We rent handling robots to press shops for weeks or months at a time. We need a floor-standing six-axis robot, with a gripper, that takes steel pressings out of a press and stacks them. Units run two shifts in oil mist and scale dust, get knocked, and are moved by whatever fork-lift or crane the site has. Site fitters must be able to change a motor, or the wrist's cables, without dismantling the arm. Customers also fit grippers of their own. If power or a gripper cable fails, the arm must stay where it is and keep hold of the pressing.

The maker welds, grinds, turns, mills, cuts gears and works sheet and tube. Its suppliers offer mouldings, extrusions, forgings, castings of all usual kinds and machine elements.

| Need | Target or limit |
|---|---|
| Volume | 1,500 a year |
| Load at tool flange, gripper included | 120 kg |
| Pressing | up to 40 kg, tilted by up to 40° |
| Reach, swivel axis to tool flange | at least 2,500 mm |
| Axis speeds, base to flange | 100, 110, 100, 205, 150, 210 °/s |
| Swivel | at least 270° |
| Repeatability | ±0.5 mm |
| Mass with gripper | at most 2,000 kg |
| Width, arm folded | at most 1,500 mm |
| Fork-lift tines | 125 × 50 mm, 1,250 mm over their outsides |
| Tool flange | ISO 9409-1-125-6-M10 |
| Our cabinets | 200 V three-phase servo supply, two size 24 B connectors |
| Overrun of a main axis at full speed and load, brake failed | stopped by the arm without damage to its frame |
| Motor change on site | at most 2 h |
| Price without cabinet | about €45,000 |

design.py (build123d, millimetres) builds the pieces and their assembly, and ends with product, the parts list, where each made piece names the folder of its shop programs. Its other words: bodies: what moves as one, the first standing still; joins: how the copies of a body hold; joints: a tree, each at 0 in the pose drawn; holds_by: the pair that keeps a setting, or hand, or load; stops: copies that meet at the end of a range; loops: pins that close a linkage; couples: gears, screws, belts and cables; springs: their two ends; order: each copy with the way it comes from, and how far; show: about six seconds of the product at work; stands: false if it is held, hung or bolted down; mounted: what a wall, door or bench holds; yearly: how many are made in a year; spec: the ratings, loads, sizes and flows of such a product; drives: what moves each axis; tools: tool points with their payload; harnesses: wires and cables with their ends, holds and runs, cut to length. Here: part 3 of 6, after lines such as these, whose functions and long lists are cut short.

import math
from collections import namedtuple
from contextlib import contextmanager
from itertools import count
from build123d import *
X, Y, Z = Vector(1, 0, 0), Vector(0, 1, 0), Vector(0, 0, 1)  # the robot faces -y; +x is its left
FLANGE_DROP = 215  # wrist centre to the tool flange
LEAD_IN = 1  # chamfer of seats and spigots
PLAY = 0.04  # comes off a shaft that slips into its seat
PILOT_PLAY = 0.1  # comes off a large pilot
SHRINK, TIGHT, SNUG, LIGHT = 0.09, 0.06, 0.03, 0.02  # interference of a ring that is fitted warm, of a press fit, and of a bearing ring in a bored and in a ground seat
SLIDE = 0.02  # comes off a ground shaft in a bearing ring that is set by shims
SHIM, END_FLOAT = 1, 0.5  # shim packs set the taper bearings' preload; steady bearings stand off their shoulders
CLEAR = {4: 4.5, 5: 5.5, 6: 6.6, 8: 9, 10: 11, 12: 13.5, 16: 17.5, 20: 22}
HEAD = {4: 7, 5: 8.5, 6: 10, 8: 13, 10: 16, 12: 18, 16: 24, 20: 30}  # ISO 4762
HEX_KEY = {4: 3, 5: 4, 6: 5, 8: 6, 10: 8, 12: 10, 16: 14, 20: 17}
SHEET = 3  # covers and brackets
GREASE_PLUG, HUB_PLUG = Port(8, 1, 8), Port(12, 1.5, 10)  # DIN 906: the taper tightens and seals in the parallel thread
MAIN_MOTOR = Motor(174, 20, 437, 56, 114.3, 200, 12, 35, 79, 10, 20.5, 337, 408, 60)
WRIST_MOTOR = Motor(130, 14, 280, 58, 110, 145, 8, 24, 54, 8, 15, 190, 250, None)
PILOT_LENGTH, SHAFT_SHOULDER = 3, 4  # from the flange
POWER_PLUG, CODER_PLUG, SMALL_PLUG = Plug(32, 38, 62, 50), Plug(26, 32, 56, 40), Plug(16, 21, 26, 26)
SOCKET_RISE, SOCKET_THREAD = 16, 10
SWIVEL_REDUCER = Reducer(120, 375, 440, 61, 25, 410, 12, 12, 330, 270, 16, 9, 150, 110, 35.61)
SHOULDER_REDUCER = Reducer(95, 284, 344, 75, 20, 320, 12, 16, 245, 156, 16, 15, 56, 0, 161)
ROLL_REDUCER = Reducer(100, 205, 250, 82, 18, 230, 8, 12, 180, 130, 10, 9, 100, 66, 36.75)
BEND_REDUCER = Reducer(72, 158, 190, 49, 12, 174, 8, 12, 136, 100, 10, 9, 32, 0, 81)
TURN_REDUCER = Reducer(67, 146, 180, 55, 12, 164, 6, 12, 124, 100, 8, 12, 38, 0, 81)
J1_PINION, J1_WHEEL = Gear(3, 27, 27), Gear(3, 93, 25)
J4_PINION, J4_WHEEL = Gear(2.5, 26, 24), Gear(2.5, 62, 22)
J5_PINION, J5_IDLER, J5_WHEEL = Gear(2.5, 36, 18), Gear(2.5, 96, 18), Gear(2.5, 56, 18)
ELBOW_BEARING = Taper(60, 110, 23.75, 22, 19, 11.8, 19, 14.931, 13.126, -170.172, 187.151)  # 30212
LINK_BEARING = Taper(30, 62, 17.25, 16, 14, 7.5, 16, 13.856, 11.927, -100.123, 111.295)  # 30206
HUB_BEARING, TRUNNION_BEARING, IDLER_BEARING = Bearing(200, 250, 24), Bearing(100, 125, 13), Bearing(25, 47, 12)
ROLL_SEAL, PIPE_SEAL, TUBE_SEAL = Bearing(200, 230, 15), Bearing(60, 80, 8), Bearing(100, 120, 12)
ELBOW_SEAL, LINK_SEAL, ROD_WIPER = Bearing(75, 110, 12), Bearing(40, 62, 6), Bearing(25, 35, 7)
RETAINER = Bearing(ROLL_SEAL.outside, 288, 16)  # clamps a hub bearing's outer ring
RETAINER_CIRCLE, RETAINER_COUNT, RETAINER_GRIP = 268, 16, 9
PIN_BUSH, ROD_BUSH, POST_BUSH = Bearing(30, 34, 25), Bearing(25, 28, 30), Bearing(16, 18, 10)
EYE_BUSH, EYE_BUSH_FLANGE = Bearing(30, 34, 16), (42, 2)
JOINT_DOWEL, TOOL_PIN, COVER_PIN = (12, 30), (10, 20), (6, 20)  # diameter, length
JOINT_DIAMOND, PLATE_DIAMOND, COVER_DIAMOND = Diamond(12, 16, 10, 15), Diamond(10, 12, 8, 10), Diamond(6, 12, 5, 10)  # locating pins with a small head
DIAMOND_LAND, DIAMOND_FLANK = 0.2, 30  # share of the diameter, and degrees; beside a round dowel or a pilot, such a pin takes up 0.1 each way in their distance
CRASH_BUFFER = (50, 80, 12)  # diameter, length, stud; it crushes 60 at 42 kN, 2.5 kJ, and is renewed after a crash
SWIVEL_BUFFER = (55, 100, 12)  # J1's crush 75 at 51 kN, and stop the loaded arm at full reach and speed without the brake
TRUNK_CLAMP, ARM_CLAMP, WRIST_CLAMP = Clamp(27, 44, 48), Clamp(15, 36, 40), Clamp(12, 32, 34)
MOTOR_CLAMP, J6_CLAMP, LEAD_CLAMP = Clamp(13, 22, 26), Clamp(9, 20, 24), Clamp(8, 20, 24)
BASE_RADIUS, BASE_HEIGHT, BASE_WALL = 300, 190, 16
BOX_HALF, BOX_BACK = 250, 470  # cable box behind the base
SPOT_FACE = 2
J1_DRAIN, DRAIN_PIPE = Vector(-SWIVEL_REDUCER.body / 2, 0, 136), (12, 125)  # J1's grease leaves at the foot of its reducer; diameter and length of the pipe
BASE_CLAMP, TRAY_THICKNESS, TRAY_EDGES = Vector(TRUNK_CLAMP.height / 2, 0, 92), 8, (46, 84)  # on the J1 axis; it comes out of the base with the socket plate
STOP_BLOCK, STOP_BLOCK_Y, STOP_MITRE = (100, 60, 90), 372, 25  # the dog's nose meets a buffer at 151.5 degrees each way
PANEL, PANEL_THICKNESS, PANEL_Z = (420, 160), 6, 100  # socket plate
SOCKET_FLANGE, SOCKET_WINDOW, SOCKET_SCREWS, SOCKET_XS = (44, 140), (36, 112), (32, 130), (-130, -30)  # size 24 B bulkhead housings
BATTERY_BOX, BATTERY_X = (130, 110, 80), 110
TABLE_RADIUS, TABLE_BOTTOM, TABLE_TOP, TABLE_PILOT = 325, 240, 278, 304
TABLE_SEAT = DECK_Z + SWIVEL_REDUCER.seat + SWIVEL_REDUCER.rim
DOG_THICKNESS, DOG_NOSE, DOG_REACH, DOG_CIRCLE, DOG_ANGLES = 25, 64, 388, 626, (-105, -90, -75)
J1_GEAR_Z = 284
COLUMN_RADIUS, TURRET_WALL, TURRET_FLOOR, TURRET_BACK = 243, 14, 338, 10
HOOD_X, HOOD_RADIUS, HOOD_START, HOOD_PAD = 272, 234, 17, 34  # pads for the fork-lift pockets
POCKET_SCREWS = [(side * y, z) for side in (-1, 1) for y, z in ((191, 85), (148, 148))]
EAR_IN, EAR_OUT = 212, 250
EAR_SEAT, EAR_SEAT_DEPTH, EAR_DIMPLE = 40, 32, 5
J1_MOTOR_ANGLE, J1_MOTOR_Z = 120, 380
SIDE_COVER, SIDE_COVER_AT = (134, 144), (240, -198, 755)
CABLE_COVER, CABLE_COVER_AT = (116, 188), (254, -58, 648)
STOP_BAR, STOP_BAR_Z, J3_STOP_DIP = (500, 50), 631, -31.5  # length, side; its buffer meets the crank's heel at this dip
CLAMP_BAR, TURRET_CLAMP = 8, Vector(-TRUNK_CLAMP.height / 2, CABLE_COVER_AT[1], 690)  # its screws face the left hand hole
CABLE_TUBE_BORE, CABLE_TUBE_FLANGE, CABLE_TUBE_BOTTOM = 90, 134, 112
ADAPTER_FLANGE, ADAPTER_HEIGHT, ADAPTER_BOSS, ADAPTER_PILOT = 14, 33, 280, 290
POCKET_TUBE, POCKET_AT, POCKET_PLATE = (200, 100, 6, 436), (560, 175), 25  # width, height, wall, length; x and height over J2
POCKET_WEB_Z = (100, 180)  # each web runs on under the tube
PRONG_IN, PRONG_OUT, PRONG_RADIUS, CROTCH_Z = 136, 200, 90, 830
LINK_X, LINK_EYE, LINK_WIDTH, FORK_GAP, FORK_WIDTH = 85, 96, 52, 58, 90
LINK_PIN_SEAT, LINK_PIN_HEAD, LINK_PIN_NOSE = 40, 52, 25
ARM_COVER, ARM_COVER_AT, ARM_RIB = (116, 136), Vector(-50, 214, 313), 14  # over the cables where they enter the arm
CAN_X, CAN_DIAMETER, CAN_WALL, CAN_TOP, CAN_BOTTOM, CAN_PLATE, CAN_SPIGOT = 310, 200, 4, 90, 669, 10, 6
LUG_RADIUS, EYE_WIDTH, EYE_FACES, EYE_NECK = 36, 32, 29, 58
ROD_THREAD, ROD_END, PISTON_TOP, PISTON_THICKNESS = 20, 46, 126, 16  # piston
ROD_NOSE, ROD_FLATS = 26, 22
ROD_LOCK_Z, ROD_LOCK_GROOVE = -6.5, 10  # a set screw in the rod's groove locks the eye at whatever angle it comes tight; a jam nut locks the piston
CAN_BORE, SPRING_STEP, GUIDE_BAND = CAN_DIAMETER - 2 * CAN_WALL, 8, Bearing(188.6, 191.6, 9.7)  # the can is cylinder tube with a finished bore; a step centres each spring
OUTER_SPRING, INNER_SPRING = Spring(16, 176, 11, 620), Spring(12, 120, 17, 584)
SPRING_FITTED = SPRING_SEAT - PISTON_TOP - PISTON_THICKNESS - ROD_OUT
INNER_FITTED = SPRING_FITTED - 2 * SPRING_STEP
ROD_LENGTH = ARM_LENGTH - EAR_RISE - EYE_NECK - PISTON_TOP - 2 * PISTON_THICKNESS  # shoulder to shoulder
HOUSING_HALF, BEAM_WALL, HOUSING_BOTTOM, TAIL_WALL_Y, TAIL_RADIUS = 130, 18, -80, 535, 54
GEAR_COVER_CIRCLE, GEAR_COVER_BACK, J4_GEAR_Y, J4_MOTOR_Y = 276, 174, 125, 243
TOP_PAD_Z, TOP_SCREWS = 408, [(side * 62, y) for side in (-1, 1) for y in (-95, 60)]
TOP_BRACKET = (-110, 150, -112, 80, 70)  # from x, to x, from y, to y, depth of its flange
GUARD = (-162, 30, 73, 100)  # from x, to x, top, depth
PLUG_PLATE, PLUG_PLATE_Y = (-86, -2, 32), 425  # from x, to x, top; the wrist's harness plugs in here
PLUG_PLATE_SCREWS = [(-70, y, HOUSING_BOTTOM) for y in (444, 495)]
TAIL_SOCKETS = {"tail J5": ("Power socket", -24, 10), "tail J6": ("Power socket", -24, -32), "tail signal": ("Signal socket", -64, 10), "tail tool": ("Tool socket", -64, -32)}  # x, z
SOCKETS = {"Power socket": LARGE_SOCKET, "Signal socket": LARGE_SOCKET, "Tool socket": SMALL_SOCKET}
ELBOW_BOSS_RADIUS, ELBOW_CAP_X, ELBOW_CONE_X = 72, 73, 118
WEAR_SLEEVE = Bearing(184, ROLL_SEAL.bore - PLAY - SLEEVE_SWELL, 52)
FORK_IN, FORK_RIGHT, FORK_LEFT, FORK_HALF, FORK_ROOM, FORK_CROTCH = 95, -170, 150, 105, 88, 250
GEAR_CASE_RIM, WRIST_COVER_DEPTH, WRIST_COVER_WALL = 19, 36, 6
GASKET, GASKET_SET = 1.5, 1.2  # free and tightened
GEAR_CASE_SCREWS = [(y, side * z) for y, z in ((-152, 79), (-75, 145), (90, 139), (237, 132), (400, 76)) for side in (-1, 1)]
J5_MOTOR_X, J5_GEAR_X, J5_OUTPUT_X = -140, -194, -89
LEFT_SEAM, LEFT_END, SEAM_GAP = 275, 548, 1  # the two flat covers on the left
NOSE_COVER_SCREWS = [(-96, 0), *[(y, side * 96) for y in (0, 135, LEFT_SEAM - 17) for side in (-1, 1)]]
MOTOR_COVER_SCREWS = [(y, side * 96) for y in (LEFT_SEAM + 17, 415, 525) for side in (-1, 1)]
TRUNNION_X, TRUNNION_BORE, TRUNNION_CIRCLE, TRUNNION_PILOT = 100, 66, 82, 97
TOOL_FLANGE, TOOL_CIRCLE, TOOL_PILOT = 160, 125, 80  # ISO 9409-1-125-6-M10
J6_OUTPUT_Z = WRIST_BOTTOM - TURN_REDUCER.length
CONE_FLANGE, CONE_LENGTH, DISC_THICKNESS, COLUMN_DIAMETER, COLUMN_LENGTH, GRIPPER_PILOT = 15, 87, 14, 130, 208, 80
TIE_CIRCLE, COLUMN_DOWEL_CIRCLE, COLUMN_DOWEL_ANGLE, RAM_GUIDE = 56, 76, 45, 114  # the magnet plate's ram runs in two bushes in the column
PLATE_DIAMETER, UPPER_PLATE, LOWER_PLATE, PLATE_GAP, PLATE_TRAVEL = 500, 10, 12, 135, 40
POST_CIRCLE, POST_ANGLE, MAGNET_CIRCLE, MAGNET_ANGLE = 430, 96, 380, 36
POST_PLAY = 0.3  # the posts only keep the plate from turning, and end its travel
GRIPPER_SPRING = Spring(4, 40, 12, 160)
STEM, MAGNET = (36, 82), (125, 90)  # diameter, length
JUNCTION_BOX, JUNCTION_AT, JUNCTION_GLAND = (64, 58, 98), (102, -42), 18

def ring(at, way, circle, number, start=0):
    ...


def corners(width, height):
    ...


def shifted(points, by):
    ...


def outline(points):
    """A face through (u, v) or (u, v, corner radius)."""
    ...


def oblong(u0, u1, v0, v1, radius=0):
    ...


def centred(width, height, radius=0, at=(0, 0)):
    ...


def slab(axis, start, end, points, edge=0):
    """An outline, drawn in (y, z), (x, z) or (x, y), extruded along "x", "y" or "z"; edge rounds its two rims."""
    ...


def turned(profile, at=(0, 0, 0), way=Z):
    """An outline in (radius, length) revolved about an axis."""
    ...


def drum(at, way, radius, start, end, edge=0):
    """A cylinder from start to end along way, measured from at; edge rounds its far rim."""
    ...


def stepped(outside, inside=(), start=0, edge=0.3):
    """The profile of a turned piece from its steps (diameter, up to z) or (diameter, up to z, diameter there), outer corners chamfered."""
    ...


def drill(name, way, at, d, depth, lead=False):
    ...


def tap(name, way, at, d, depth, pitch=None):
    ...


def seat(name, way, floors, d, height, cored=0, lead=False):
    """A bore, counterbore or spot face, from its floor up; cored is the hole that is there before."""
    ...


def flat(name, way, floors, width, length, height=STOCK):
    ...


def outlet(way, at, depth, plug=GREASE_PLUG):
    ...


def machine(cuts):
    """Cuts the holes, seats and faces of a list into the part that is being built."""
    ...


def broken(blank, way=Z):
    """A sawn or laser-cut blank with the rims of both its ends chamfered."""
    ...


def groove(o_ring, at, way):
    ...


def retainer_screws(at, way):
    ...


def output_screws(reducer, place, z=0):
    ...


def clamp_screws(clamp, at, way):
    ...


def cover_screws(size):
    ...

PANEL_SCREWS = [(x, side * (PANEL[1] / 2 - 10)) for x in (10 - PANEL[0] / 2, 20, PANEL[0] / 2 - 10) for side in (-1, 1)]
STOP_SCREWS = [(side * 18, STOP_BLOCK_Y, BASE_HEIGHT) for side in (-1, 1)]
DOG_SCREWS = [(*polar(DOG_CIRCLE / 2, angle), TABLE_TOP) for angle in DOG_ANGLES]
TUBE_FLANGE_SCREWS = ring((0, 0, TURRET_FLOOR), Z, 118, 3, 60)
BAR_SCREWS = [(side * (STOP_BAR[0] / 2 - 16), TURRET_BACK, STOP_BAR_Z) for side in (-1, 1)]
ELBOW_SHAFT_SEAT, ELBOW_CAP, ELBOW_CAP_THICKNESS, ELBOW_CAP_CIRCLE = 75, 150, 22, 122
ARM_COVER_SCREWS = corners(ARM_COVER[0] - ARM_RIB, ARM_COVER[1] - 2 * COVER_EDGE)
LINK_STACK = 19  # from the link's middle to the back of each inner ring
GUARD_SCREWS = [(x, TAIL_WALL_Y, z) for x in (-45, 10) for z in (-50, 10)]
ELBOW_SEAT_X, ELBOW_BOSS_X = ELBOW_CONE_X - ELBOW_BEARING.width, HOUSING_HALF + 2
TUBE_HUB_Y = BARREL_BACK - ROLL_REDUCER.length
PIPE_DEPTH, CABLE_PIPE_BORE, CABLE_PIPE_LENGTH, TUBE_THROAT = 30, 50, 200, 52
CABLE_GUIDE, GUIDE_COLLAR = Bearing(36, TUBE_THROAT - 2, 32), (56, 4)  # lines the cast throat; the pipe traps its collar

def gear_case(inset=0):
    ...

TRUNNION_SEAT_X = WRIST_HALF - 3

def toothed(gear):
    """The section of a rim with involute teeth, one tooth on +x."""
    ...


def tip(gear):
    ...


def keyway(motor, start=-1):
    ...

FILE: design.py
def set_screw(hub, z, motor):
    return [tap("set screw over the key", X, [(hub / 2, 0, z)], 8, hub / 2 - motor.key_top + 4)]


def gear_wheel(gear, profile, cuts=(), keyed=None):
    rim, root = toothed(gear), tip(gear) / 2 - 2.25 * gear.module
    with BuildPart() as wheel:
        add(turned(profile))
        Cylinder(root - 0.5, 300, mode=Mode.INTERSECT)
        if keyed:
            add(keyway(keyed), mode=Mode.SUBTRACT)
        machine(cuts)
        extrude(rim, gear.width, dir=Z)
    return wheel.part


def sun_screws(reducer, z):
    return ring((0, 0, z), Z, (reducer.sun + reducer.hollow) / 2, 6)


MAIN_HUB, WRIST_HUB = 56, 48  # gear hubs stay under the tooth root, so that the hob runs out
PINION_WASHER = (8.4, 40, 4)


def pinion_profile(gear, reach):
    """A main motor's pinion: a washer and the shaft's end screw draw it against the shaft's shoulder."""
    length = reach - SHAFT_SHOULDER
    return stepped([(tip(gear), gear.width), (MAIN_HUB, length)], [(PINION_WASHER[1] + 1, reach - MAIN_MOTOR.shaft_length - 1), (MAIN_MOTOR.shaft, length)])


J1_REACH, J4_REACH, J5_REACH = J1_MOTOR_Z - J1_GEAR_Z, J4_MOTOR_Y - J4_GEAR_Y + 1, J5_MOTOR_X - J5_GEAR_X  # motor flange to the pinion's face
J1_PINION_PROFILE, J4_PINION_PROFILE = pinion_profile(J1_PINION, J1_REACH), pinion_profile(J4_PINION, J4_REACH)
J5_PINION_PROFILE = stepped([(tip(J5_PINION), J5_PINION.width), (WRIST_HUB, J5_REACH - SHAFT_SHOULDER)], [(WRIST_MOTOR.shaft, J5_REACH - SHAFT_SHOULDER)])
J5_WHEEL_PROFILE = stepped([(tip(J5_WHEEL), J5_WHEEL.width), (WRIST_HUB, 31)], [(40, 10), (WRIST_MOTOR.shaft, 31)])
J5_IDLER_PROFILE = stepped([(tip(J5_IDLER), J5_IDLER.width), (64, 27)], [(IDLER_BEARING.outside - LIGHT, 2 * IDLER_BEARING.width), (42, 27)])
J1_WHEEL_PROFILE = stepped([(tip(J1_WHEEL), J1_WHEEL.width)], [(SWIVEL_REDUCER.sun, 3), (SWIVEL_REDUCER.hollow, 16), (236, J1_WHEEL.width)])
J4_WHEEL_PROFILE = stepped([(tip(J4_WHEEL), J4_WHEEL.width)], [(ROLL_REDUCER.sun, 3), (ROLL_REDUCER.hollow, 16), (124, J4_WHEEL.width)])
J1_PINION_CUTS, J4_PINION_CUTS, J5_PINION_CUTS = set_screw(MAIN_HUB, 58, MAIN_MOTOR), set_screw(MAIN_HUB, 78, MAIN_MOTOR), set_screw(WRIST_HUB, 32, WRIST_MOTOR)
J1_WHEEL_CUTS = [drill("screws into the reducer's sun", Z, sun_screws(SWIVEL_REDUCER, 16), CLEAR[6], 14)]
J4_WHEEL_CUTS = [drill("screws into the reducer's sun", Z, sun_screws(ROLL_REDUCER, 16), CLEAR[6], 14)]


def make_j1_pinion():
    return gear_wheel(J1_PINION, J1_PINION_PROFILE, J1_PINION_CUTS, MAIN_MOTOR)


def make_j1_wheel():
    return gear_wheel(J1_WHEEL, J1_WHEEL_PROFILE, J1_WHEEL_CUTS)


def make_j4_pinion():
    return gear_wheel(J4_PINION, J4_PINION_PROFILE, J4_PINION_CUTS, MAIN_MOTOR)


def make_j4_wheel():
    return gear_wheel(J4_WHEEL, J4_WHEEL_PROFILE, J4_WHEEL_CUTS)


def make_j5_pinion():
    return gear_wheel(J5_PINION, J5_PINION_PROFILE, J5_PINION_CUTS, WRIST_MOTOR)


def make_j5_idler():
    return gear_wheel(J5_IDLER, J5_IDLER_PROFILE)


def make_j5_wheel():
    return gear_wheel(J5_WHEEL, J5_WHEEL_PROFILE, keyed=WRIST_MOTOR)


# ================================================================ turned pieces
def lathe_part(profile, cuts=()):
    with BuildPart() as part:
        with BuildSketch(Plane.XZ):
            Polygon(*profile, align=None)
        revolve(axis=Axis.Z)
        machine(cuts)
    return part.part


PIN, JOURNAL, LUG_FLOAT = PIN_BUSH.bore - PLAY, 0.4, 3  # end play of the faced eye, which places the balancer, and of the lug
TUBE_LENGTH = TURRET_FLOOR - CABLE_TUBE_BOTTOM
# Every shaft that enters a lip seal has the lead-in of ISO 6194-1
CABLE_TUBE_PROFILE = stepped([(94, 9, TUBE_SEAL.bore - PLAY), (TUBE_SEAL.bore - PLAY, TUBE_LENGTH), (CABLE_TUBE_FLANGE, TUBE_LENGTH + 6)], [(CABLE_TUBE_BORE, TUBE_LENGTH + 6)], edge=1)
CABLE_TUBE_CUTS = [drill("flange screws", Z, shifted(TUBE_FLANGE_SCREWS, Z * (6 - CABLE_TUBE_BOTTOM)), CLEAR[6], 7)]
CABLE_PIPE_PROFILE = stepped([(PIPE_SEAL.bore + TIGHT, CABLE_PIPE_LENGTH - 7), (PIPE_SEAL.bore + TIGHT, CABLE_PIPE_LENGTH, 55.5)], [(CABLE_PIPE_BORE, CABLE_PIPE_LENGTH)], edge=1)
CABLE_GUIDE_PROFILE = stepped([(GUIDE_COLLAR[0] - PILOT_PLAY, GUIDE_COLLAR[1]), (CABLE_GUIDE.outside, CABLE_GUIDE.width)],
                              [(42, 3, 38), (38, 9, CABLE_GUIDE.bore), (CABLE_GUIDE.bore, 15), (CABLE_GUIDE.bore, 26, 40), (40, CABLE_GUIDE.width, 46)])  # flared at both ends
RETAINER_PROFILE = stepped([(RETAINER.outside - PILOT_PLAY, RETAINER.width)], [(RETAINER.bore, RETAINER.width)], edge=1)
RETAINER_HEADS = retainer_screws(Z * RETAINER_GRIP, Z)
RETAINER_CUTS = [seat("counterbores", Z, RETAINER_HEADS, 11, RETAINER.width - RETAINER_GRIP), drill("screws", Z, RETAINER_HEADS, CLEAR[6], RETAINER_GRIP + 1)]
SLEEVE_TRACK = WEAR_SLEEVE.width - 8  # the rest leads the seal's lip on
WEAR_SLEEVE_PROFILE = stepped([(WEAR_SLEEVE.outside, SLEEVE_TRACK), (WEAR_SLEEVE.outside, WEAR_SLEEVE.width, 193)], [(WEAR_SLEEVE.bore, WEAR_SLEEVE.width)], edge=1)
ELBOW_PIN_END = CAN_X + (PIN_BUSH.width + LUG_FLOAT) / 2
ELBOW_ABUTMENT, LINK_ABUTMENT, LINK_LEAD_IN = 70, 37, 3  # the shoulders against the inner rings, where the lead-ins start
ELBOW_SHAFT_PROFILE = stepped([(ELBOW_BEARING.bore - SLIDE, ELBOW_CONE_X + SHIM), (ELBOW_ABUTMENT, ELBOW_CONE_X + SHIM + 7, ELBOW_SHAFT_SEAT - PLAY), (ELBOW_SHAFT_SEAT - PLAY, PRONG_OUT),
                               (ELBOW_CAP, PRONG_OUT + ELBOW_CAP_THICKNESS), (98, PRONG_OUT + 38, 60), (42, 2 * CAN_X - ELBOW_PIN_END), (PIN, ELBOW_PIN_END)], start=ELBOW_SEAT_X, edge=1)
ELBOW_SHAFT_CUTS = [seat("counterbores", Z, ring((0, 0, PRONG_OUT + 11), Z, ELBOW_CAP_CIRCLE, 6), 18, 11), drill("cap screws", Z, ring((0, 0, PRONG_OUT + 11), Z, ELBOW_CAP_CIRCLE, 6), CLEAR[10], 12),
                    tap("end screw", Z, [(0, 0, ELBOW_PIN_END)], 12, 26)]
EAR_PIN_END = CAN_X + EYE_BUSH_FLANGE[1] + (EYE_FACES + JOURNAL) / 2
EAR_PIN_PROFILE = stepped([(EAR_SEAT + TIGHT, EAR_OUT), (70, EAR_OUT + 26), (44, 2 * CAN_X - EAR_PIN_END), (PIN, EAR_PIN_END)], start=EAR_OUT - EAR_SEAT_DEPTH, edge=1)
EAR_PIN_CUTS = [tap("end screw", Z, [Z * EAR_PIN_END], 12, 26), drill("dimple", X, [((EAR_SEAT + TIGHT) / 2, 0, EAR_OUT - EAR_SEAT_DEPTH / 2)], CLEAR[8], EAR_DIMPLE)]
LINK_PIN_END = 7 - FORK_WIDTH / 2  # the nose sits in the sleeve, so that both cheeks carry the pin
LINK_PIN_PROFILE = stepped([(LINK_PIN_NOSE - PLAY, 1 - LINK_STACK), (LINK_BEARING.bore - SLIDE, LINK_STACK), (LINK_ABUTMENT, LINK_STACK + LINK_LEAD_IN, LINK_PIN_SEAT + TIGHT),
                            (LINK_PIN_SEAT + TIGHT, FORK_WIDTH / 2 - SPOT_FACE), (LINK_PIN_HEAD, FORK_WIDTH / 2 + 6)], start=LINK_PIN_END, edge=1)
LINK_PIN_CUTS = [tap("sleeve screw", -Z, [(0, 0, LINK_PIN_END)], 12, 22)]
LINK_SLEEVE_PROFILE = stepped([(LINK_PIN_SEAT - PLAY, -LINK_STACK - LINK_LEAD_IN), (LINK_PIN_SEAT - PLAY, -LINK_STACK, LINK_ABUTMENT)],
                              [(CLEAR[12], LINK_PIN_END - SHIM), (LINK_PIN_NOSE, -LINK_STACK)], start=-FORK_WIDTH / 2, edge=1)
IDLER_AXLE_PROFILE = stepped([(IDLER_BEARING.bore - 0.01, 39), (32, 42)], [(CLEAR[10], 31), (17, 42)])
TRUNNION_GRIP, TRUNNION_END = 20, TRUNNION_X + TRUNNION_BEARING.width + END_FLOAT
TRUNNION_PROFILE = stepped([(TRUNNION_PILOT - PILOT_PLAY, TRUNNION_X - 2), (TRUNNION_BEARING.bore - PLAY, TRUNNION_END), (106, TRUNNION_END + 3)], [(TRUNNION_BORE, TRUNNION_END + 3)], start=TRUNNION_SEAT_X, edge=1)
TRUNNION_HEADS = ring((0, 0, TRUNNION_SEAT_X + TRUNNION_GRIP), Z, TRUNNION_CIRCLE, 4, 45)
TRUNNION_CUTS = [seat("counterbores", Z, TRUNNION_HEADS, 11, 8), drill("screws", Z, TRUNNION_HEADS, CLEAR[6], TRUNNION_GRIP + 1)]
CAN_SPIGOT_DIAMETER, PISTON_DIAMETER = CAN_BORE - 0.4, CAN_BORE - 1.2
OUTER_SPIGOT, INNER_SPIGOT = (spring.outer - 2 * spring.wire - 2 for spring in (OUTER_SPRING, INNER_SPRING))
CAN_LID_PROFILE = stepped([(CAN_SPIGOT_DIAMETER, CAN_SPIGOT), (CAN_DIAMETER, CAN_SPIGOT + CAN_PLATE)], edge=1)
# Two M12 screws in place of the vent plugs push the rod out by 20, so that a balancer slips on and off its pins with the arm upright
CAN_LID_CUTS = [tap("vents", Z, ring(Z * (CAN_SPIGOT + CAN_PLATE), Z, 130, 2, 90), 12, CAN_SPIGOT + CAN_PLATE + 4)]
CAN_END_HEIGHT = ROD_WIPER.width + ROD_BUSH.width + 1
CAN_END_PROFILE = stepped([(CAN_DIAMETER, CAN_PLATE), (CAN_SPIGOT_DIAMETER, CAN_PLATE + CAN_SPIGOT), (OUTER_SPIGOT, CAN_PLATE + CAN_SPIGOT + SPRING_STEP), (INNER_SPIGOT, CAN_END_HEIGHT)],
                          [(ROD_WIPER.outside, ROD_WIPER.width), (ROD_BUSH.outside, CAN_END_HEIGHT)], edge=1)
PISTON_PROFILE = stepped([(INNER_SPIGOT, PISTON_THICKNESS - SPRING_STEP), (OUTER_SPIGOT, PISTON_THICKNESS), (PISTON_DIAMETER, 2 * PISTON_THICKNESS)], edge=1)
BAND_GROOVE_Z, BAND_GROOVE = PISTON_THICKNESS + 3, 10
PISTON_CUTS = [tap("rod thread", -Z, [(0, 0, 0)], ROD_THREAD, 2 * PISTON_THICKNESS + 6),
               drill("air and pin spanner holes", Z, ring(Z * 2 * PISTON_THICKNESS, Z, 70, 2), 12, 2 * PISTON_THICKNESS + 1)]
ROD_RELIEF = (16.4, 5)  # diameter, width
ROD_PROFILE = stepped([(ROD_THREAD, -ROD_LOCK_GROOVE), (ROD_RELIEF[0], 0), (ROD_BUSH.bore - PLAY, ROD_LENGTH), (ROD_RELIEF[0], ROD_LENGTH + ROD_RELIEF[1]), (ROD_THREAD, ROD_LENGTH + ROD_END)], start=-ROD_NOSE)
ROD_CUTS = [flat("spanner flat", X * side, [(side * ROD_FLATS / 2, 0, 7)], 60, 22, 2) for side in (-1, 1)]
TOOL_FLANGE_THICKNESS = FLANGE_DROP + J6_OUTPUT_Z
TOOL_FLANGE_PROFILE = stepped([(TOOL_FLANGE, TOOL_FLANGE_THICKNESS + 4)], [(TOOL_PILOT, 6), (0, TOOL_FLANGE_THICKNESS), (TURN_REDUCER.carrier, TOOL_FLANGE_THICKNESS + 4)], edge=1)
TOOL_SCREWS, TOOL_DOWEL = ring((0, 0, 0), Z, TOOL_CIRCLE, 6, 30), (TOOL_CIRCLE / 2, 0, 0)
CARRIER_TURN, CARRIER_DOWEL = Rot(0, 0, 180 / TURN_REDUCER.out_count), X * 31  # the reducer's screws lie between the tool's, and a dowel clocks the flange
CARRIER_HEADS = output_screws(TURN_REDUCER, CARRIER_TURN, 9)
J6_DRAIN, J6_DRAIN_Z, CARRIER_DOWEL_OUT = X.rotate(Axis.Z, 120), 12, 8  # J6's grease leaves under its reducer, through the flange
J6_OUTLET = J6_DRAIN * TOOL_FLANGE / 2 + Z * J6_DRAIN_Z
TOOL_FLANGE_CUTS = [seat("counterbores", -Z, CARRIER_HEADS, 14, 9), drill("reducer screws", -Z, CARRIER_HEADS, CLEAR[8], 12),
                    drill("reducer dowel", Z, [(CARRIER_TURN * Pos(CARRIER_DOWEL + Z * TOOL_FLANGE_THICKNESS)).position], 10, CARRIER_DOWEL_OUT + 1), groove("Flange", Z * TOOL_FLANGE_THICKNESS, Z),
                    seat("grease sump", Z, [Z * (J6_DRAIN_Z - 2)], 24, TOOL_FLANGE_THICKNESS - J6_DRAIN_Z + 2), drill("grease way", J6_DRAIN, [J6_OUTLET], 6, TOOL_FLANGE / 2 - 10), outlet(J6_DRAIN, [J6_OUTLET], 12),
                    tap("tool screws, ISO 9409-1-125", -Z, TOOL_SCREWS, 10, 14), drill("tool dowel", -Z, [TOOL_DOWEL], 10, 12)]
CONE_PROFILE = stepped([(GRIPPER_PILOT - PLAY, -CONE_LENGTH), (90, -CONE_FLANGE, 106), (TOOL_FLANGE, 0), (TOOL_PILOT - PLAY, 5)], start=-CONE_LENGTH - 4, edge=1)
CONE_CUTS = [seat("counterbores", -Z, shifted(TOOL_SCREWS, Z * -9), 18, CONE_FLANGE - 9), drill("tool screws", Z, TOOL_SCREWS, CLEAR[10], 10), drill("tool dowel", Z, [TOOL_DOWEL], 10, CONE_FLANGE + 1),
             tap("tie screws", -Z, ring((0, 0, -CONE_LENGTH - 4), Z, TIE_CIRCLE, 4), 12, 30)]
DISC_PROFILE = stepped([(GRIPPER_PILOT - PLAY, 0), (COLUMN_DIAMETER - 4, DISC_THICKNESS)], [(70, DISC_THICKNESS - 5), (GRIPPER_PILOT, DISC_THICKNESS)], start=-4)
COLUMN_PROFILE = stepped([(100, 104), (COLUMN_DIAMETER, COLUMN_LENGTH)], [(PIN_BUSH.outside, RAM_GUIDE), (GRIPPER_PILOT, COLUMN_LENGTH)], edge=1)
TIES, COLUMN_DOWELS = ring((0, 0, 0), Z, TIE_CIRCLE, 4), ring((0, 0, 0), Z, COLUMN_DOWEL_CIRCLE, 2, COLUMN_DOWEL_ANGLE)
COLUMN_CUTS = [drill("tie screws", -Z, TIES, CLEAR[12], RAM_GUIDE + 1), drill("plate dowels", -Z, COLUMN_DOWELS, TOOL_PIN[0], PLATE_DIAMOND.sunk)]
RAM_LENGTH = PLATE_GAP + UPPER_PLATE + RAM_GUIDE + 3
RAM_PROFILE, RAM_CUTS = stepped([(PIN, RAM_LENGTH)], edge=1), [tap("plate screw", -Z, [(0, 0, 0)], 16, 32)]
POST_SHOULDER, POST_LENGTH = PLATE_GAP - PLATE_TRAVEL, PLATE_GAP + UPPER_PLATE
POST_PROFILE = stepped([(28, POST_SHOULDER), (POST_BUSH.bore - POST_PLAY, POST_LENGTH)])
POST_CUTS = [tap("lower screw", -Z, [(0, 0, 0)], 10, 22), tap("stop screw", Z, [(0, 0, POST_LENGTH)], 8, 18)]
STEM_PROFILE = stepped([STEM], [(CLEAR[12], STEM[1])])


def make_cable_tube():
    return lathe_part(CABLE_TUBE_PROFILE, CABLE_TUBE_CUTS)


def make_cable_pipe():
    return lathe_part(CABLE_PIPE_PROFILE)


def make_cable_guide():
    return lathe_part(CABLE_GUIDE_PROFILE)


def make_bearing_retainer():
    return lathe_part(RETAINER_PROFILE, RETAINER_CUTS)


def make_wear_sleeve():
    return lathe_part(WEAR_SLEEVE_PROFILE)


def make_elbow_shaft():
    return lathe_part(ELBOW_SHAFT_PROFILE, ELBOW_SHAFT_CUTS)


def make_ear_pin():
    return lathe_part(EAR_PIN_PROFILE, EAR_PIN_CUTS)


def make_link_pin():
    return lathe_part(LINK_PIN_PROFILE, LINK_PIN_CUTS)


def make_link_sleeve():
    return lathe_part(LINK_SLEEVE_PROFILE)


def make_idler_axle():
    return lathe_part(IDLER_AXLE_PROFILE)


def make_trunnion():
    return lathe_part(TRUNNION_PROFILE, TRUNNION_CUTS)


def make_can_lid():
    return lathe_part(CAN_LID_PROFILE, CAN_LID_CUTS)


def make_can_end():
    return lathe_part(CAN_END_PROFILE)


def make_piston():
    with BuildPart() as piston:
        add(lathe_part(PISTON_PROFILE, PISTON_CUTS))
        add(turned(oblong(GUIDE_BAND.bore / 2, CAN_BORE / 2, BAND_GROOVE_Z, BAND_GROOVE_Z + BAND_GROOVE)), mode=Mode.SUBTRACT)
    return piston.part


def make_balancer_rod():
    return lathe_part(ROD_PROFILE, ROD_CUTS)


def make_tool_flange():
    return lathe_part(TOOL_FLANGE_PROFILE, TOOL_FLANGE_CUTS)


def make_gripper_cone():
    return lathe_part(CONE_PROFILE, CONE_CUTS)


def make_gripper_disc():
    return lathe_part(DISC_PROFILE)


def make_gripper_column():
    return lathe_part(COLUMN_PROFILE, COLUMN_CUTS)


def make_gripper_ram():
    return lathe_part(RAM_PROFILE, RAM_CUTS)


def make_guide_post():
    return lathe_part(POST_PROFILE, POST_CUTS)


def make_magnet_stem():
    return lathe_part(STEM_PROFILE)


# ================================================================ sawn pieces and springs
def sleeve(bore, outside, length):
    with BuildPart() as part:
        with BuildSketch():
            Circle(outside / 2)
            Circle(bore / 2, mode=Mode.SUBTRACT)
        extrude(amount=length)
    return part.part


CAN_TUBE_LENGTH = CAN_BOTTOM - CAN_TOP - 2 * CAN_PLATE
STOP_FACES = [((side * STOP_BLOCK[0] / 2, 0, TABLE_BOTTOM - DOG_THICKNESS / 2 - BASE_HEIGHT), (X * side).rotate(Axis.Z, -side * STOP_MITRE)) for side in (-1, 1)]
STOP_BLOCK_CUTS = [drill("screws", Z, [(x, 0, STOP_BLOCK[2]) for x, y, z in STOP_SCREWS], CLEAR[16], STOP_BLOCK[2] + 1),
                   *[tap("buffer", out, [at], 10, SWIVEL_BUFFER[2] + 3) for at, out in STOP_FACES]]
STOP_BAR_CUTS = [drill("turret screws", Y, [(x, STOP_BAR[1] / 2, 0) for x, y, z in BAR_SCREWS], CLEAR[16], STOP_BAR[1] + 1), tap("buffer", Z, [(LINK_X, 0, STOP_BAR[1] / 2)], 10, CRASH_BUFFER[2] + 3)]


def make_can_tube():
    return sleeve(CAN_DIAMETER - 2 * CAN_WALL, CAN_DIAMETER, CAN_TUBE_LENGTH)


def pocket_tube_blank():
    width, height, wall, length = POCKET_TUBE
    with BuildPart() as tube:
        with BuildSketch(Plane.XZ):
            RectangleRounded(width, height, 2 * wall)
            RectangleRounded(width - 2 * wall, height - 2 * wall, wall, mode=Mode.SUBTRACT)
        extrude(amount=length / 2, both=True)
    return tube.part


def make_pocket_tube():
    return broken(pocket_tube_blank(), Y)


def make_stop_block():
    with BuildPart() as block:
        with BuildSketch(Plane.YZ):
            RectangleRounded(*STOP_BLOCK[1:], 3, align=(Align.CENTER, Align.MIN))
        extrude(amount=STOP_BLOCK[0], both=True)
        for at, out in STOP_FACES:
            split(bisect_by=Plane(at, z_dir=out), keep=Keep.BOTTOM)
        machine(STOP_BLOCK_CUTS)
    return block.part


def make_stop_bar():
    length, side = STOP_BAR
    with BuildPart() as bar:
        with BuildSketch(Plane.YZ):
            Rectangle(side, side)
        extrude(amount=length / 2, both=True)
        machine(STOP_BAR_CUTS)
    return bar.part


def coil(spring, fitted):
    return sleeve(spring.outer - 2 * spring.wire, spring.outer, fitted)


def make_outer_spring():
    return coil(OUTER_SPRING, SPRING_FITTED)


def make_inner_spring():
    return coil(INNER_SPRING, INNER_FITTED)


def make_gripper_spring():
    return coil(GRIPPER_SPRING, PLATE_GAP)


# ================================================================ pieces cut from sheet
def plate(thickness, shape, holes=(), windows=()):
    """A flat blank: an outline or a diameter, holes as (diameter, centres), and windows as outlines."""
    with BuildPart() as part:
        with BuildSketch():
            add(outline(shape)) if isinstance(shape, list) else Circle(shape / 2)
            for diameter, points in holes:
                with Locations(*[tuple(p)[:2] for p in points]):
                    Circle(diameter / 2, mode=Mode.SUBTRACT)
            for window in windows:
                add(outline(window), mode=Mode.SUBTRACT)
        extrude(amount=thickness)
    return part.part


def finished(blank, cuts):
    with BuildPart() as part:
        add(blank)
        machine(cuts)
    return part.part


BATTERY_SCREWS = [(BATTERY_X + u, v) for u, v in corners(BATTERY_BOX[0] - 14, BATTERY_BOX[1] - 14)]
EARTH_AT = (-80, -40)


def socket_plate_blank():
    windows = [centred(*SOCKET_WINDOW, 3, (x, 0)) for x in SOCKET_XS] + [centred(BATTERY_BOX[0] - 28, BATTERY_BOX[1] - 18, 5, (BATTERY_X, 0))]
    return plate(PANEL_THICKNESS, centred(*PANEL, 8), [(CLEAR[6], PANEL_SCREWS)], windows)


PANEL_THREADS = [(x + u, v) for x in SOCKET_XS for u, v in corners(*SOCKET_SCREWS)] + BATTERY_SCREWS
SOCKET_PLATE_CUTS = [tap("sockets and battery box", Z, [(u, v, PANEL_THICKNESS) for u, v in PANEL_THREADS], 4, PANEL_THICKNESS + 2),
                     tap("earth", Z, [(*EARTH_AT, PANEL_THICKNESS)], 5, PANEL_THICKNESS + 2)]


def make_socket_plate():
    return finished(broken(socket_plate_blank()), SOCKET_PLATE_CUTS)


def make_side_cover():
    return plate(SHEET, centred(*SIDE_COVER, 8), [(CLEAR[8], cover_screws(SIDE_COVER))])


def make_cable_cover():
    return plate(SHEET, centred(*CABLE_COVER, 8), [(CLEAR[8], cover_screws(CABLE_COVER))])


def nose_cover_blank():
    seam = LEFT_SEAM - SEAM_GAP / 2
    return plate(SHEET, [(-FORK_HALF, -FORK_HALF, FORK_HALF - 1), (seam, -FORK_HALF, 3), (seam, FORK_HALF, 3), (-FORK_HALF, FORK_HALF, FORK_HALF - 1)], [(CLEAR[6], NOSE_COVER_SCREWS)])


def make_nose_cover():
    return broken(nose_cover_blank())


def make_motor_cover():
    seam = LEFT_SEAM + SEAM_GAP / 2
    return plate(SHEET, [(seam, -FORK_HALF, 3), (LEFT_END, -FORK_HALF, 10), (LEFT_END, FORK_HALF, 10), (seam, FORK_HALF, 3)], [(CLEAR[6], MOTOR_COVER_SCREWS)])


def make_arm_cover():
    return plate(SHEET, centred(*ARM_COVER, 4), [(CLEAR[6], ARM_COVER_SCREWS)])


def make_wrist_gasket():
    return plate(GASKET, gear_case(), [(CLEAR[6], GEAR_CASE_SCREWS)], [gear_case(GEAR_CASE_RIM)])


CLAMP_BAR_CUTS = [tap("cable clamp", Z, clamp_screws(TRUNK_CLAMP, Z * CLAMP_BAR, Z), 6, CLAMP_BAR + 3)]
TRAY_CUTS = [tap("cable clamp", Z, clamp_screws(TRUNK_CLAMP, Z * TRAY_THICKNESS, Z), 6, TRAY_THICKNESS + 3)]
TRAY_HOLE = (BOX_BACK - 60, BASE_CLAMP.Z - sum(TRAY_EDGES) / 2)  # holds the far end down while the edges are chamfered


def clamp_bar_blank():
    root, foot = TURRET_BACK - TURRET_CLAMP.Y, STOP_BAR_Z - TURRET_CLAMP.Z
    return plate(CLAMP_BAR, [(-36, 14, 5), (-36, -14, 5), (root - 30, foot - 20, 5), (root, foot - 20), (root, foot + 20), (root - 12, foot + 20, 5), (36, 14, 5)])


def make_clamp_bar():
    return finished(clamp_bar_blank(), CLAMP_BAR_CUTS)


def cable_tray_blank():
    low, high = (BASE_CLAMP.Z - z for z in TRAY_EDGES)
    return plate(TRAY_THICKNESS, [(-36, -13, 5), (36, -13, 5), (110, high, 20), (BOX_BACK, high), (BOX_BACK, low), (90, low, 20), (-36, 13, 5)], [(8, [TRAY_HOLE])])


def make_cable_tray():
    return finished(broken(cable_tray_blank()), TRAY_CUTS)


DOG_CUTS = [tap("table screws", Z, [(x, y, DOG_THICKNESS) for x, y, z in DOG_SCREWS], 12, DOG_THICKNESS + 4)]


def stop_dog_blank():
    half = [(38, -288), (102, -271, 4), (114, -307, 6), (76, -319, 60), (DOG_NOSE / 2, -326, 4), (DOG_NOSE / 2, -DOG_REACH, 6)]  # the wings pass inside the buffers
    return plate(DOG_THICKNESS, half + [(-p[0], *p[1:]) for p in half[::-1]])


def make_stop_dog():
    return finished(stop_dog_blank(), DOG_CUTS)


LUG_CUTS = [seat("bush seat", Z, [(0, 0, -0.5)], PIN_BUSH.outside, PIN_BUSH.width + 0.5, PIN_BUSH.outside - 4, lead=True)]


def can_lug_blank():
    return plate(PIN_BUSH.width, [(-LUG_RADIUS, -CAN_TOP), (LUG_RADIUS, -CAN_TOP), (LUG_RADIUS, LUG_RADIUS, 20), (-LUG_RADIUS, LUG_RADIUS, 20)], [(PIN_BUSH.outside - 4, [(0, 0)])])


def make_can_lug():
    return finished(can_lug_blank(), LUG_CUTS)


POCKET_FOOT_CUTS = [drill("screws", Z, [(y, z, POCKET_PLATE) for y, z in POCKET_SCREWS], CLEAR[12], POCKET_PLATE + 1)]


def pocket_foot_blank():
    half = [(138, 108, 12), (166, 62, 8), (232, 62, 10), (232, 190, 10)]
    return plate(POCKET_PLATE, half + [(-u, v, r) for u, v, r in half[::-1]])


def make_pocket_foot():
    return finished(broken(pocket_foot_blank()), POCKET_FOOT_CUTS)

def pocket_web_blank():
    (width, height, wall, _), (x, z), (low, high) = POCKET_TUBE, POCKET_AT, POCKET_WEB_Z
    root, near, far, under = HOOD_X + POCKET_PLATE, x - width / 2, x + width / 2 - 2 * wall, z - height / 2
    return plate(POCKET_PLATE, [(root, low), (far - 15, low), (far, under), (near, under, 2 * wall - 1), (near, high), (root, high)])


def make_pocket_web():
    return broken(pocket_web_blank())


POSTS, MAGNETS = ring((0, 0, 0), Z, POST_CIRCLE, 3, POST_ANGLE), ring((0, 0, 0), Z, MAGNET_CIRCLE, 3, MAGNET_ANGLE)
LEAD_HOLES, PLATE_CLAMP = ring((0, 0, 0), Z, 170, 3, MAGNET_ANGLE), Vector(-110, -58, UPPER_PLATE)
JUNCTION_SCREWS = [(JUNCTION_AT[0], JUNCTION_AT[1] + side * (JUNCTION_BOX[1] / 2 + 8), UPPER_PLATE) for side in (-1, 1)]
UPPER_PLATE_CUTS = [seat("bush seats", Z, shifted(POSTS, Z * -0.5), POST_BUSH.outside, UPPER_PLATE + 0.5), tap("junction box", Z, JUNCTION_SCREWS, 6, UPPER_PLATE + 3),
                    drill("tie screws", -Z, TIES, CLEAR[12], UPPER_PLATE + 1), *[drill("column dowels", -Z, [at], d, UPPER_PLATE + 1) for at, d in zip(COLUMN_DOWELS, (TOOL_PIN[0], PLATE_DIAMOND.head))],
                    tap("lead clamp", Z, [PLATE_CLAMP + Y * side * LEAD_CLAMP.span / 2 for side in (-1, 1)], 6, UPPER_PLATE + 3)]


def upper_plate_blank():
    return plate(UPPER_PLATE, PLATE_DIAMETER, [(PIN_BUSH.bore + 2, [(0, 0)]), (24, [JUNCTION_AT])])


def make_upper_plate():
    return finished(broken(upper_plate_blank()), UPPER_PLATE_CUTS)


LOWER_PLATE_CUTS = [drill("post screws", -Z, POSTS, 12, LOWER_PLATE + 1)]


def lower_plate_blank():
    return plate(LOWER_PLATE, PLATE_DIAMETER, [(CLEAR[12], MAGNETS), (CLEAR[16], [(0, 0)]), (80, LEAD_HOLES)])


def make_lower_plate():
    return finished(broken(lower_plate_blank()), LOWER_PLATE_CUTS)


def angle_section(corner, first, second):
    """A right-angle bend in sheet: its outer corner, and where the two legs end along u and v."""
    (u, v), su, sv = corner, math.copysign(SHEET, first - corner[0]), math.copysign(SHEET, second - corner[1])
    return [(first, v), (u, v, 2 * SHEET), (u, second), (u + su, second), (u + su, v + sv, SHEET), (first, v + sv)]


BRACKET_WINDOW = oblong(-92, 60, -52, -18, 6)


def make_top_bracket():
    x0, x1, y0, y1, depth = TOP_BRACKET
    with BuildPart() as bracket:
        add(slab("y", y0, y1, angle_section((x1, SHEET), x0, SHEET - depth)))
        with Locations(*TOP_SCREWS):
            Hole(CLEAR[8] / 2)
        add(slab("x", x1 - 2 * SHEET, x1, BRACKET_WINDOW), mode=Mode.SUBTRACT)
    return bracket.part


GUARD_WALL = [(GUARD[0] + 2 * SHEET, HOUSING_BOTTOM + 2 * SHEET), (GUARD[1], HOUSING_BOTTOM + 2 * SHEET), (GUARD[1], 44), (-44, 44), (-73, GUARD[2]), (GUARD[0] + 2 * SHEET, GUARD[2])]
GUARD_RELIEF, GUARD_GAP, GUARD_LIP = 4 * SHEET, 0.5, 22
GUARD_EDGE, GUARD_BACK = GUARD[1] - GUARD_RELIEF, SHEET - GUARD[3]
GUARD_SIDE_HOLES = [(GUARD[0], y, GUARD_BACK + 14) for y in (-60, 58)]
GUARD_FLOOR_HOLES = [(GUARD_EDGE - 10, HOUSING_BOTTOM, GUARD_BACK + z) for z in (26, 68, 84)]
GUARD_COVER_SIDE, GUARD_COVER_FLOOR = GUARD[0] + SHEET, HOUSING_BOTTOM + SHEET
GUARD_COVER = [(GUARD_COVER_SIDE + 2 * SHEET, GUARD_COVER_FLOOR + 2 * SHEET), (GUARD_COVER_SIDE + 2 * SHEET, GUARD_COVER_FLOOR + GUARD_GAP), (GUARD_EDGE - GUARD_LIP - SHEET, GUARD_COVER_FLOOR + GUARD_GAP),
               (GUARD_EDGE - GUARD_LIP - SHEET, GUARD_COVER_FLOOR + 2 * SHEET), (GUARD_EDGE, GUARD_COVER_FLOOR + 2 * SHEET), (GUARD_EDGE, GUARD_WALL[2][1]), *GUARD_WALL[3:5], (GUARD_COVER_SIDE + 2 * SHEET, GUARD[2])]
GUARD_TONGUE = GUARD[3] - 3 * SHEET
GUARD_COVER_CUTS = [tap("side screws", -X, shifted(GUARD_SIDE_HOLES, X * SHEET), 4, SHEET + 2), tap("floor screws", -Y, shifted(GUARD_FLOOR_HOLES, Y * SHEET), 4, SHEET + 2)]


def make_motor_guard():
    x0, x1, top, depth = GUARD
    with BuildPart() as guard:
        add(plate(SHEET, GUARD_WALL, [(CLEAR[6], [(x, z) for x, y, z in GUARD_SCREWS])]))
        add(slab("y", HOUSING_BOTTOM + GUARD_RELIEF, top, angle_section((x0, SHEET), x0 + 10, GUARD_BACK)))
        add(slab("x", x0 + GUARD_RELIEF, GUARD_EDGE, angle_section((HOUSING_BOTTOM, SHEET), HOUSING_BOTTOM + 10, GUARD_BACK)))
        add(slab("x", x0, x0 + SHEET, oblong(HOUSING_BOTTOM, top, GUARD_BACK, -2 * SHEET)))  # past the bends, side and floor close the corner
        add(slab("y", HOUSING_BOTTOM, GUARD_COVER_FLOOR, oblong(GUARD_COVER_SIDE + GUARD_GAP, GUARD_EDGE, GUARD_BACK, -2 * SHEET)))
        machine([drill("side screws", -X, GUARD_SIDE_HOLES, CLEAR[4], SHEET), drill("floor screws", -Y, GUARD_FLOOR_HOLES, CLEAR[4], SHEET)])
    return guard.part


def make_guard_cover():
    with BuildPart() as cover:
        add(slab("z", GUARD_BACK, GUARD_BACK + SHEET, GUARD_COVER))
        add(slab("y", GUARD_COVER[0][1], GUARD[2], angle_section((GUARD_COVER_SIDE, GUARD_BACK), GUARD_COVER_SIDE + 10, GUARD_BACK + GUARD_LIP)))
        add(slab("x", GUARD_EDGE - GUARD_LIP, GUARD_EDGE, angle_section((GUARD_COVER_FLOOR, GUARD_BACK), GUARD_COVER_FLOOR + 10, GUARD_BACK + GUARD_TONGUE)))
        machine(GUARD_COVER_CUTS)
    return cover.part


PLUG_HEEL = PLUG_PLATE_Y + 10
PLUG_FOOT = [(PLUG_PLATE[1], PLUG_PLATE_Y + 22, 4), (-56, PLUG_PLATE_Y + 34, 10), (-56, PLUG_PLATE_Y + 82, 6), (-79, PLUG_PLATE_Y + 82, 6), (PLUG_PLATE[0], PLUG_HEEL)]
PLUG_HOLES = [(SOCKETS[piece].thread + 0.5, x, z) for piece, x, z in TAIL_SOCKETS.values()]


def make_plug_plate():
    x0, x1, top = PLUG_PLATE
    with BuildPart() as bulkhead:
        add(slab("x", x0, x1, angle_section((PLUG_PLATE_Y, HOUSING_BOTTOM), PLUG_HEEL, top)))
        add(Pos(0, 0, HOUSING_BOTTOM) * plate(SHEET, [(x1, PLUG_HEEL), *PLUG_FOOT], [(CLEAR[6], PLUG_PLATE_SCREWS)]))
        machine([drill("socket", -Y, [(x, PLUG_PLATE_Y, z)], d, SHEET) for d, x, z in PLUG_HOLES])
    return bulkhead.part


# ================================================================ bought parts
def make_screw(d, length):
    with BuildPart() as screw:
        add(turned([(0, -length), (d / 2 - 0.5, -length), (d / 2, 0.5 - length), (d / 2, 0), (HEAD[d] / 2, 0), (HEAD[d] / 2, 0.9 * d), (HEAD[d] / 2 - 0.1 * d, d), (0, d)]))
        with BuildSketch(Plane.XY.offset(d)):
            RegularPolygon(HEX_KEY[d] / 2, 6, major_radius=False)
        extrude(amount=-0.55 * d, mode=Mode.SUBTRACT)
    return screw.part


def make_set_screw(d, length):
    with BuildPart() as screw:
        add(drum((0, 0, 0), Z, d / 2, -length, 0))
        with BuildSketch():
            RegularPolygon(d / 4, 6, major_radius=False)
        extrude(amount=-3, mode=Mode.SUBTRACT)
    return screw.part


def make_taper_plug(plug):
    d, pitch, length = plug
    small, large, edge = d / 2 - length / 32, d / 2, 0.6 * pitch  # 1:16
    with BuildPart() as part:
        add(turned([(0, -length), (small - edge, -length), (small, edge - length), (large, -edge), (large - edge, 0), (0, 0)]))
        with BuildSketch():
            RegularPolygon(d / 4, 6, major_radius=False)
        extrude(amount=-length / 2, mode=Mode.SUBTRACT)
    return part.part


def make_drain_pipe():
    diameter, length = DRAIN_PIPE
    with BuildPart() as pipe:
        add(turned(stepped([(GREASE_PLUG.d, 0), (diameter, length)], start=-GREASE_PLUG.length)))
        with BuildSketch(Plane.XY.offset(length)):
            RegularPolygon(6.5, 6, major_radius=False)
        extrude(amount=-10)
        machine([outlet(Z, [Z * length], 12), drill("bore", Z, [Z * length], 5, length + GREASE_PLUG.length)])
    return pipe.part


def make_dowel(d, length):
    return lathe_part(stepped([(d, length)]))


def make_diamond_pin(size):
    """The shank is pressed in, and the mating piece covers its shoulder. The head bears on two lands along y, and is set with x toward the round dowel or the pilot."""
    d, land = size.head, DIAMOND_LAND * size.head / 2
    ridge = land + d / 2 * math.tan(math.radians(DIAMOND_FLANK))
    with BuildPart() as pin:
        add(turned(stepped([(size.shank + LIGHT, 0), (d - PLAY, size.proud - LEAD_IN), (d - PLAY, size.proud, d - LEAD_IN)], start=-size.sunk)))
        relief = slab("z", 0, size.proud, [(land, -d / 2), (d, -d / 2), (d, d / 2), (land, d / 2), (ridge, 0)])
        add([relief, relief.mirror(Plane.YZ)], mode=Mode.SUBTRACT)
    return pin.part


def make_eye_bolt():
    with BuildPart() as bolt:  # DIN 580 M20
        add(turned([(0, -30), (10, -30), (10, 0), (20, 0), (20, 6), (5, 14), (0, 14)]))
        with Locations(Location((0, 0, 35), (90, 0, 0))):
            Torus(28, 8)
    return bolt.part


def make_grease_nipple():
    with BuildPart() as nipple:  # DIN 71412 A M6
        with BuildSketch():
            RegularPolygon(3.5, 6, major_radius=False, rotation=30)
        extrude(amount=3)
        add(turned([(0, -5.5), (2.4, -5.5), (3, -4.9), (3, 3), (2.45, 4.4), (2.45, 5.8), (3.25, 6.8), (3.25, 7.9), (1.6, 10.5), (0, 10.5)]))
        add(drum((0, 0, 0), Z, 1.25, -5.5, 3), mode=Mode.SUBTRACT)
    return nipple.part


def make_buffer():
    return turned([(0, -28), (5, -28), (5, 0), (25, 0), (25, 28, 3), (0, 28)])


def make_crash_buffer(diameter, length, stud):
    return turned([(0, -stud), (5, -stud), (5, 0), (diameter / 2, 0), (diameter / 2, length, 2), (0, length)])


def make_jam_nut():
    with BuildPart() as nut:  # ISO 4035 M20
        with BuildSketch():
            RegularPolygon(15, 6, major_radius=False)
        extrude(amount=10)
        add(turned([(ROD_THREAD / 2, 0), (15, 0), (17.5, 2), (17.5, 8), (15, 10), (ROD_THREAD / 2, 10)]), mode=Mode.INTERSECT)
    return nut.part


def make_eye_bush():
    flange, thickness = EYE_BUSH_FLANGE
    return lathe_part(stepped([(EYE_BUSH.outside, 0), (flange, thickness)], [(EYE_BUSH.bore, thickness)], start=thickness - EYE_BUSH.width))


def motor_sockets(motor):
    """Each socket of a motor: its plug, and where its foot stands on the -y side."""
    plugs = (POWER_PLUG, CODER_PLUG, SMALL_PLUG) if motor.brake else (SMALL_PLUG, SMALL_PLUG)
    return [(plug, Vector(0, -motor.frame / 2, z)) for plug, z in zip(plugs, (motor.power, motor.coder, motor.brake))]


def socket(plug, foot, sunk):
    return drum(foot, -Y, plug.socket / 2, -sunk, SOCKET_RISE)


def make_motor(motor):
    """Flange, eight-sided stator and end shield of a servo motor; the shaft leaves toward -z."""
    half, back = motor.frame / 2, motor.length - motor.cap
    with BuildPart() as body:
        with BuildSketch():
            RectangleRounded(motor.frame, motor.frame, 12)
            with PolarLocations(motor.bolt_circle / 2, 4, 45):
                Circle(CLEAR[motor.bolt] / 2, mode=Mode.SUBTRACT)
        extrude(amount=motor.flange)
        for start, end, across in ((motor.flange, 0.2 * back, half), (0.2 * back, 0.8 * back, half - 1), (0.8 * back, back, half)):
            with BuildSketch(Plane.XY.offset(start)):
                RegularPolygon(across, 8, major_radius=False, rotation=22.5)
            extrude(amount=end - start)
        with PolarLocations(half - 6, 4, 45):  # the end shield's tie screws, each in its notch
            add(slab("z", back - 30, back - 6, oblong(-6, 12, -14, 14, 5)), mode=Mode.SUBTRACT)
            add(drum((0, 0, 0), Z, 4.5, back - 32, back - 22, 1))
        add(drum((0, 0, 0), -Z, (motor.pilot - PILOT_PLAY) / 2, 0, PILOT_LENGTH))
        add([socket(plug, foot, 4) for plug, foot in motor_sockets(motor)[::2]])
        add(turned(stepped([(motor.shaft + 10.1, 0.2 * back), (0.56 * motor.frame, 0.76 * back), (motor.shaft + 0.1, 0.84 * back), (0.76 * motor.frame, back)], start=-PILOT_LENGTH, edge=0.01)), mode=Mode.SUBTRACT)
    return body.part


def make_rotor(motor):
    back = motor.length - motor.cap
    with BuildPart() as rotor:
        add(turned(stepped([(motor.shaft - 0.02, -SHAFT_SHOULDER), (motor.shaft + 10, 0.21 * back), (0.55 * motor.frame, 0.75 * back), (motor.shaft, back), (12, back + 20)], start=-motor.shaft_length)))
        add(slab("x", 0, motor.key_top, oblong(-motor.key / 2, motor.key / 2, 3 - motor.shaft_length, -12, motor.key / 2 - 0.1)))
        machine([tap("end screw", -Z, [Z * -motor.shaft_length], 8, 19)])
    return rotor.part


def make_brake(motor):
    back = motor.length - motor.cap
    return lathe_part(stepped([(0.76 * motor.frame, 0.94 * back), (0.7 * motor.frame, back - 4)], [(motor.shaft + 0.2, back - 4)], start=0.84 * back))


def make_coder(motor):
    """The absolute pulse coder in its twelve-sided cap."""
    half, back = motor.frame / 2, motor.length - motor.cap
    with BuildPart() as cap:
        with BuildSketch(Plane.XY.offset(back)):
            RegularPolygon(half - 6, 12, major_radius=False, rotation=15)
        extrude(amount=motor.cap, taper=2)
        fillet(cap.edges().group_by(Axis.Z)[-1], 4)
        with BuildSketch(Plane.XY.offset(back)):
            RegularPolygon(half, 8, major_radius=False, rotation=22.5)
        extrude(amount=8)
        with PolarLocations((half - 8) / math.cos(math.radians(15)), 12, 15):  # ribs
            add(drum((0, 0, 0), Z, 3, back + 4, motor.length - 6, 2))
        with PolarLocations(1.01 * half, 4, 22.5):  # screw heads
            add(drum((0, 0, 0), Z, 3.2, back + 4, back + 12, 1))
        add(socket(*motor_sockets(motor)[1], 10))
        add(turned([(0, back), (half - 14, back), (half - 14, motor.length - 4), (32, motor.length - 4), (32, back + 2), (6.1, back + 2), (6.1, back + 22), (0, back + 22)]), mode=Mode.SUBTRACT)
    return cap.part


def make_plug(plug):
    """An angled plug on its socket's mouth, z = 0; the cable leaves toward +x."""
    radius, bend = plug.body / 2 - 2, plug.body / 2
    with BuildPart() as part:
        with BuildLine(Plane.XZ):
            FilletPolyline((0, 0), (0, plug.rise), (plug.spout, plug.rise), radius=bend)
        with BuildSketch():
            Circle(radius)
        sweep()
        add(drum((0, 0, 0), Z, plug.body / 2 + 1, -SOCKET_THREAD, 10, 1.5))
        add(drum((0, 0, 0), Z, plug.socket / 2, -SOCKET_THREAD, 0), mode=Mode.SUBTRACT)
    return part.part


CASE_DRAIN = outlet(-X, [(J1_DRAIN.X, 0, TABLE_SEAT - J1_DRAIN.Z)], 23)


def make_reducer_case(reducer):
    r = reducer
    nose = {SHOULDER_REDUCER: [(ADAPTER_PILOT - PILOT_PLAY, r.length + 4)], SWIVEL_REDUCER: [(r.body - PILOT_PLAY, r.length - 2)], BEND_REDUCER: [(r.body - 4, r.length - 2)]}.get(r, [])
    end = (nose or [(0, r.length)])[0][1]
    with BuildPart() as case:
        add(turned(stepped([(r.body - PILOT_PLAY, r.seat), (r.flange, r.seat + r.rim), *nose], [(r.carrier + PLAY, end - 5), (140 if r == TURN_REDUCER else r.carrier + 4, end)], start=7)))
        with PolarLocations(r.case_circle / 2, r.case_count, 180 / r.case_count):
            Hole(CLEAR[r.case_bolt] / 2)
        machine([CASE_DRAIN] * (r == SWIVEL_REDUCER))
    return case.part


def carrier_grip(reducer):
    return reducer.length - reducer.out_bolt - 1


def make_reducer_output(reducer):
    """The carrier with its discs, cranks and main bearings. J1 and J6 have threads in the output face, the others are bolted right through."""
    r = reducer
    with BuildPart() as carrier:
        add(turned(stepped([(r.carrier - PILOT_PLAY, r.length)], [(r.sun + 2, 6), (r.sun + 0.06, 19.95), (r.sun + 10.1, 36.05), (r.sun + 0.06, r.length)])))
        if r in (SWIVEL_REDUCER, TURN_REDUCER):
            machine([tap("output", -Z, output_screws(r, Location()), r.out_bolt, 2 * r.out_bolt + 2)] + [drill("flange dowel", -Z, [CARRIER_DOWEL], 10, 13)] * (r == TURN_REDUCER))
        else:
            heads = output_screws(r, Location(), carrier_grip(r))
            machine([seat("heads", Z, heads, HEAD[r.out_bolt] + 2, r.out_bolt + 1), drill("bolts", Z, heads, CLEAR[r.out_bolt], r.length)])
    return carrier.part


J1_SUN_END, J4_SUN_END, J5_SUN_END = TABLE_SEAT - J1_GEAR_Z - 3, J4_GEAR_Y + 3 - TUBE_HUB_Y, J5_OUTPUT_X - J5_GEAR_X - 10.5
INPUT_GRIP = 15
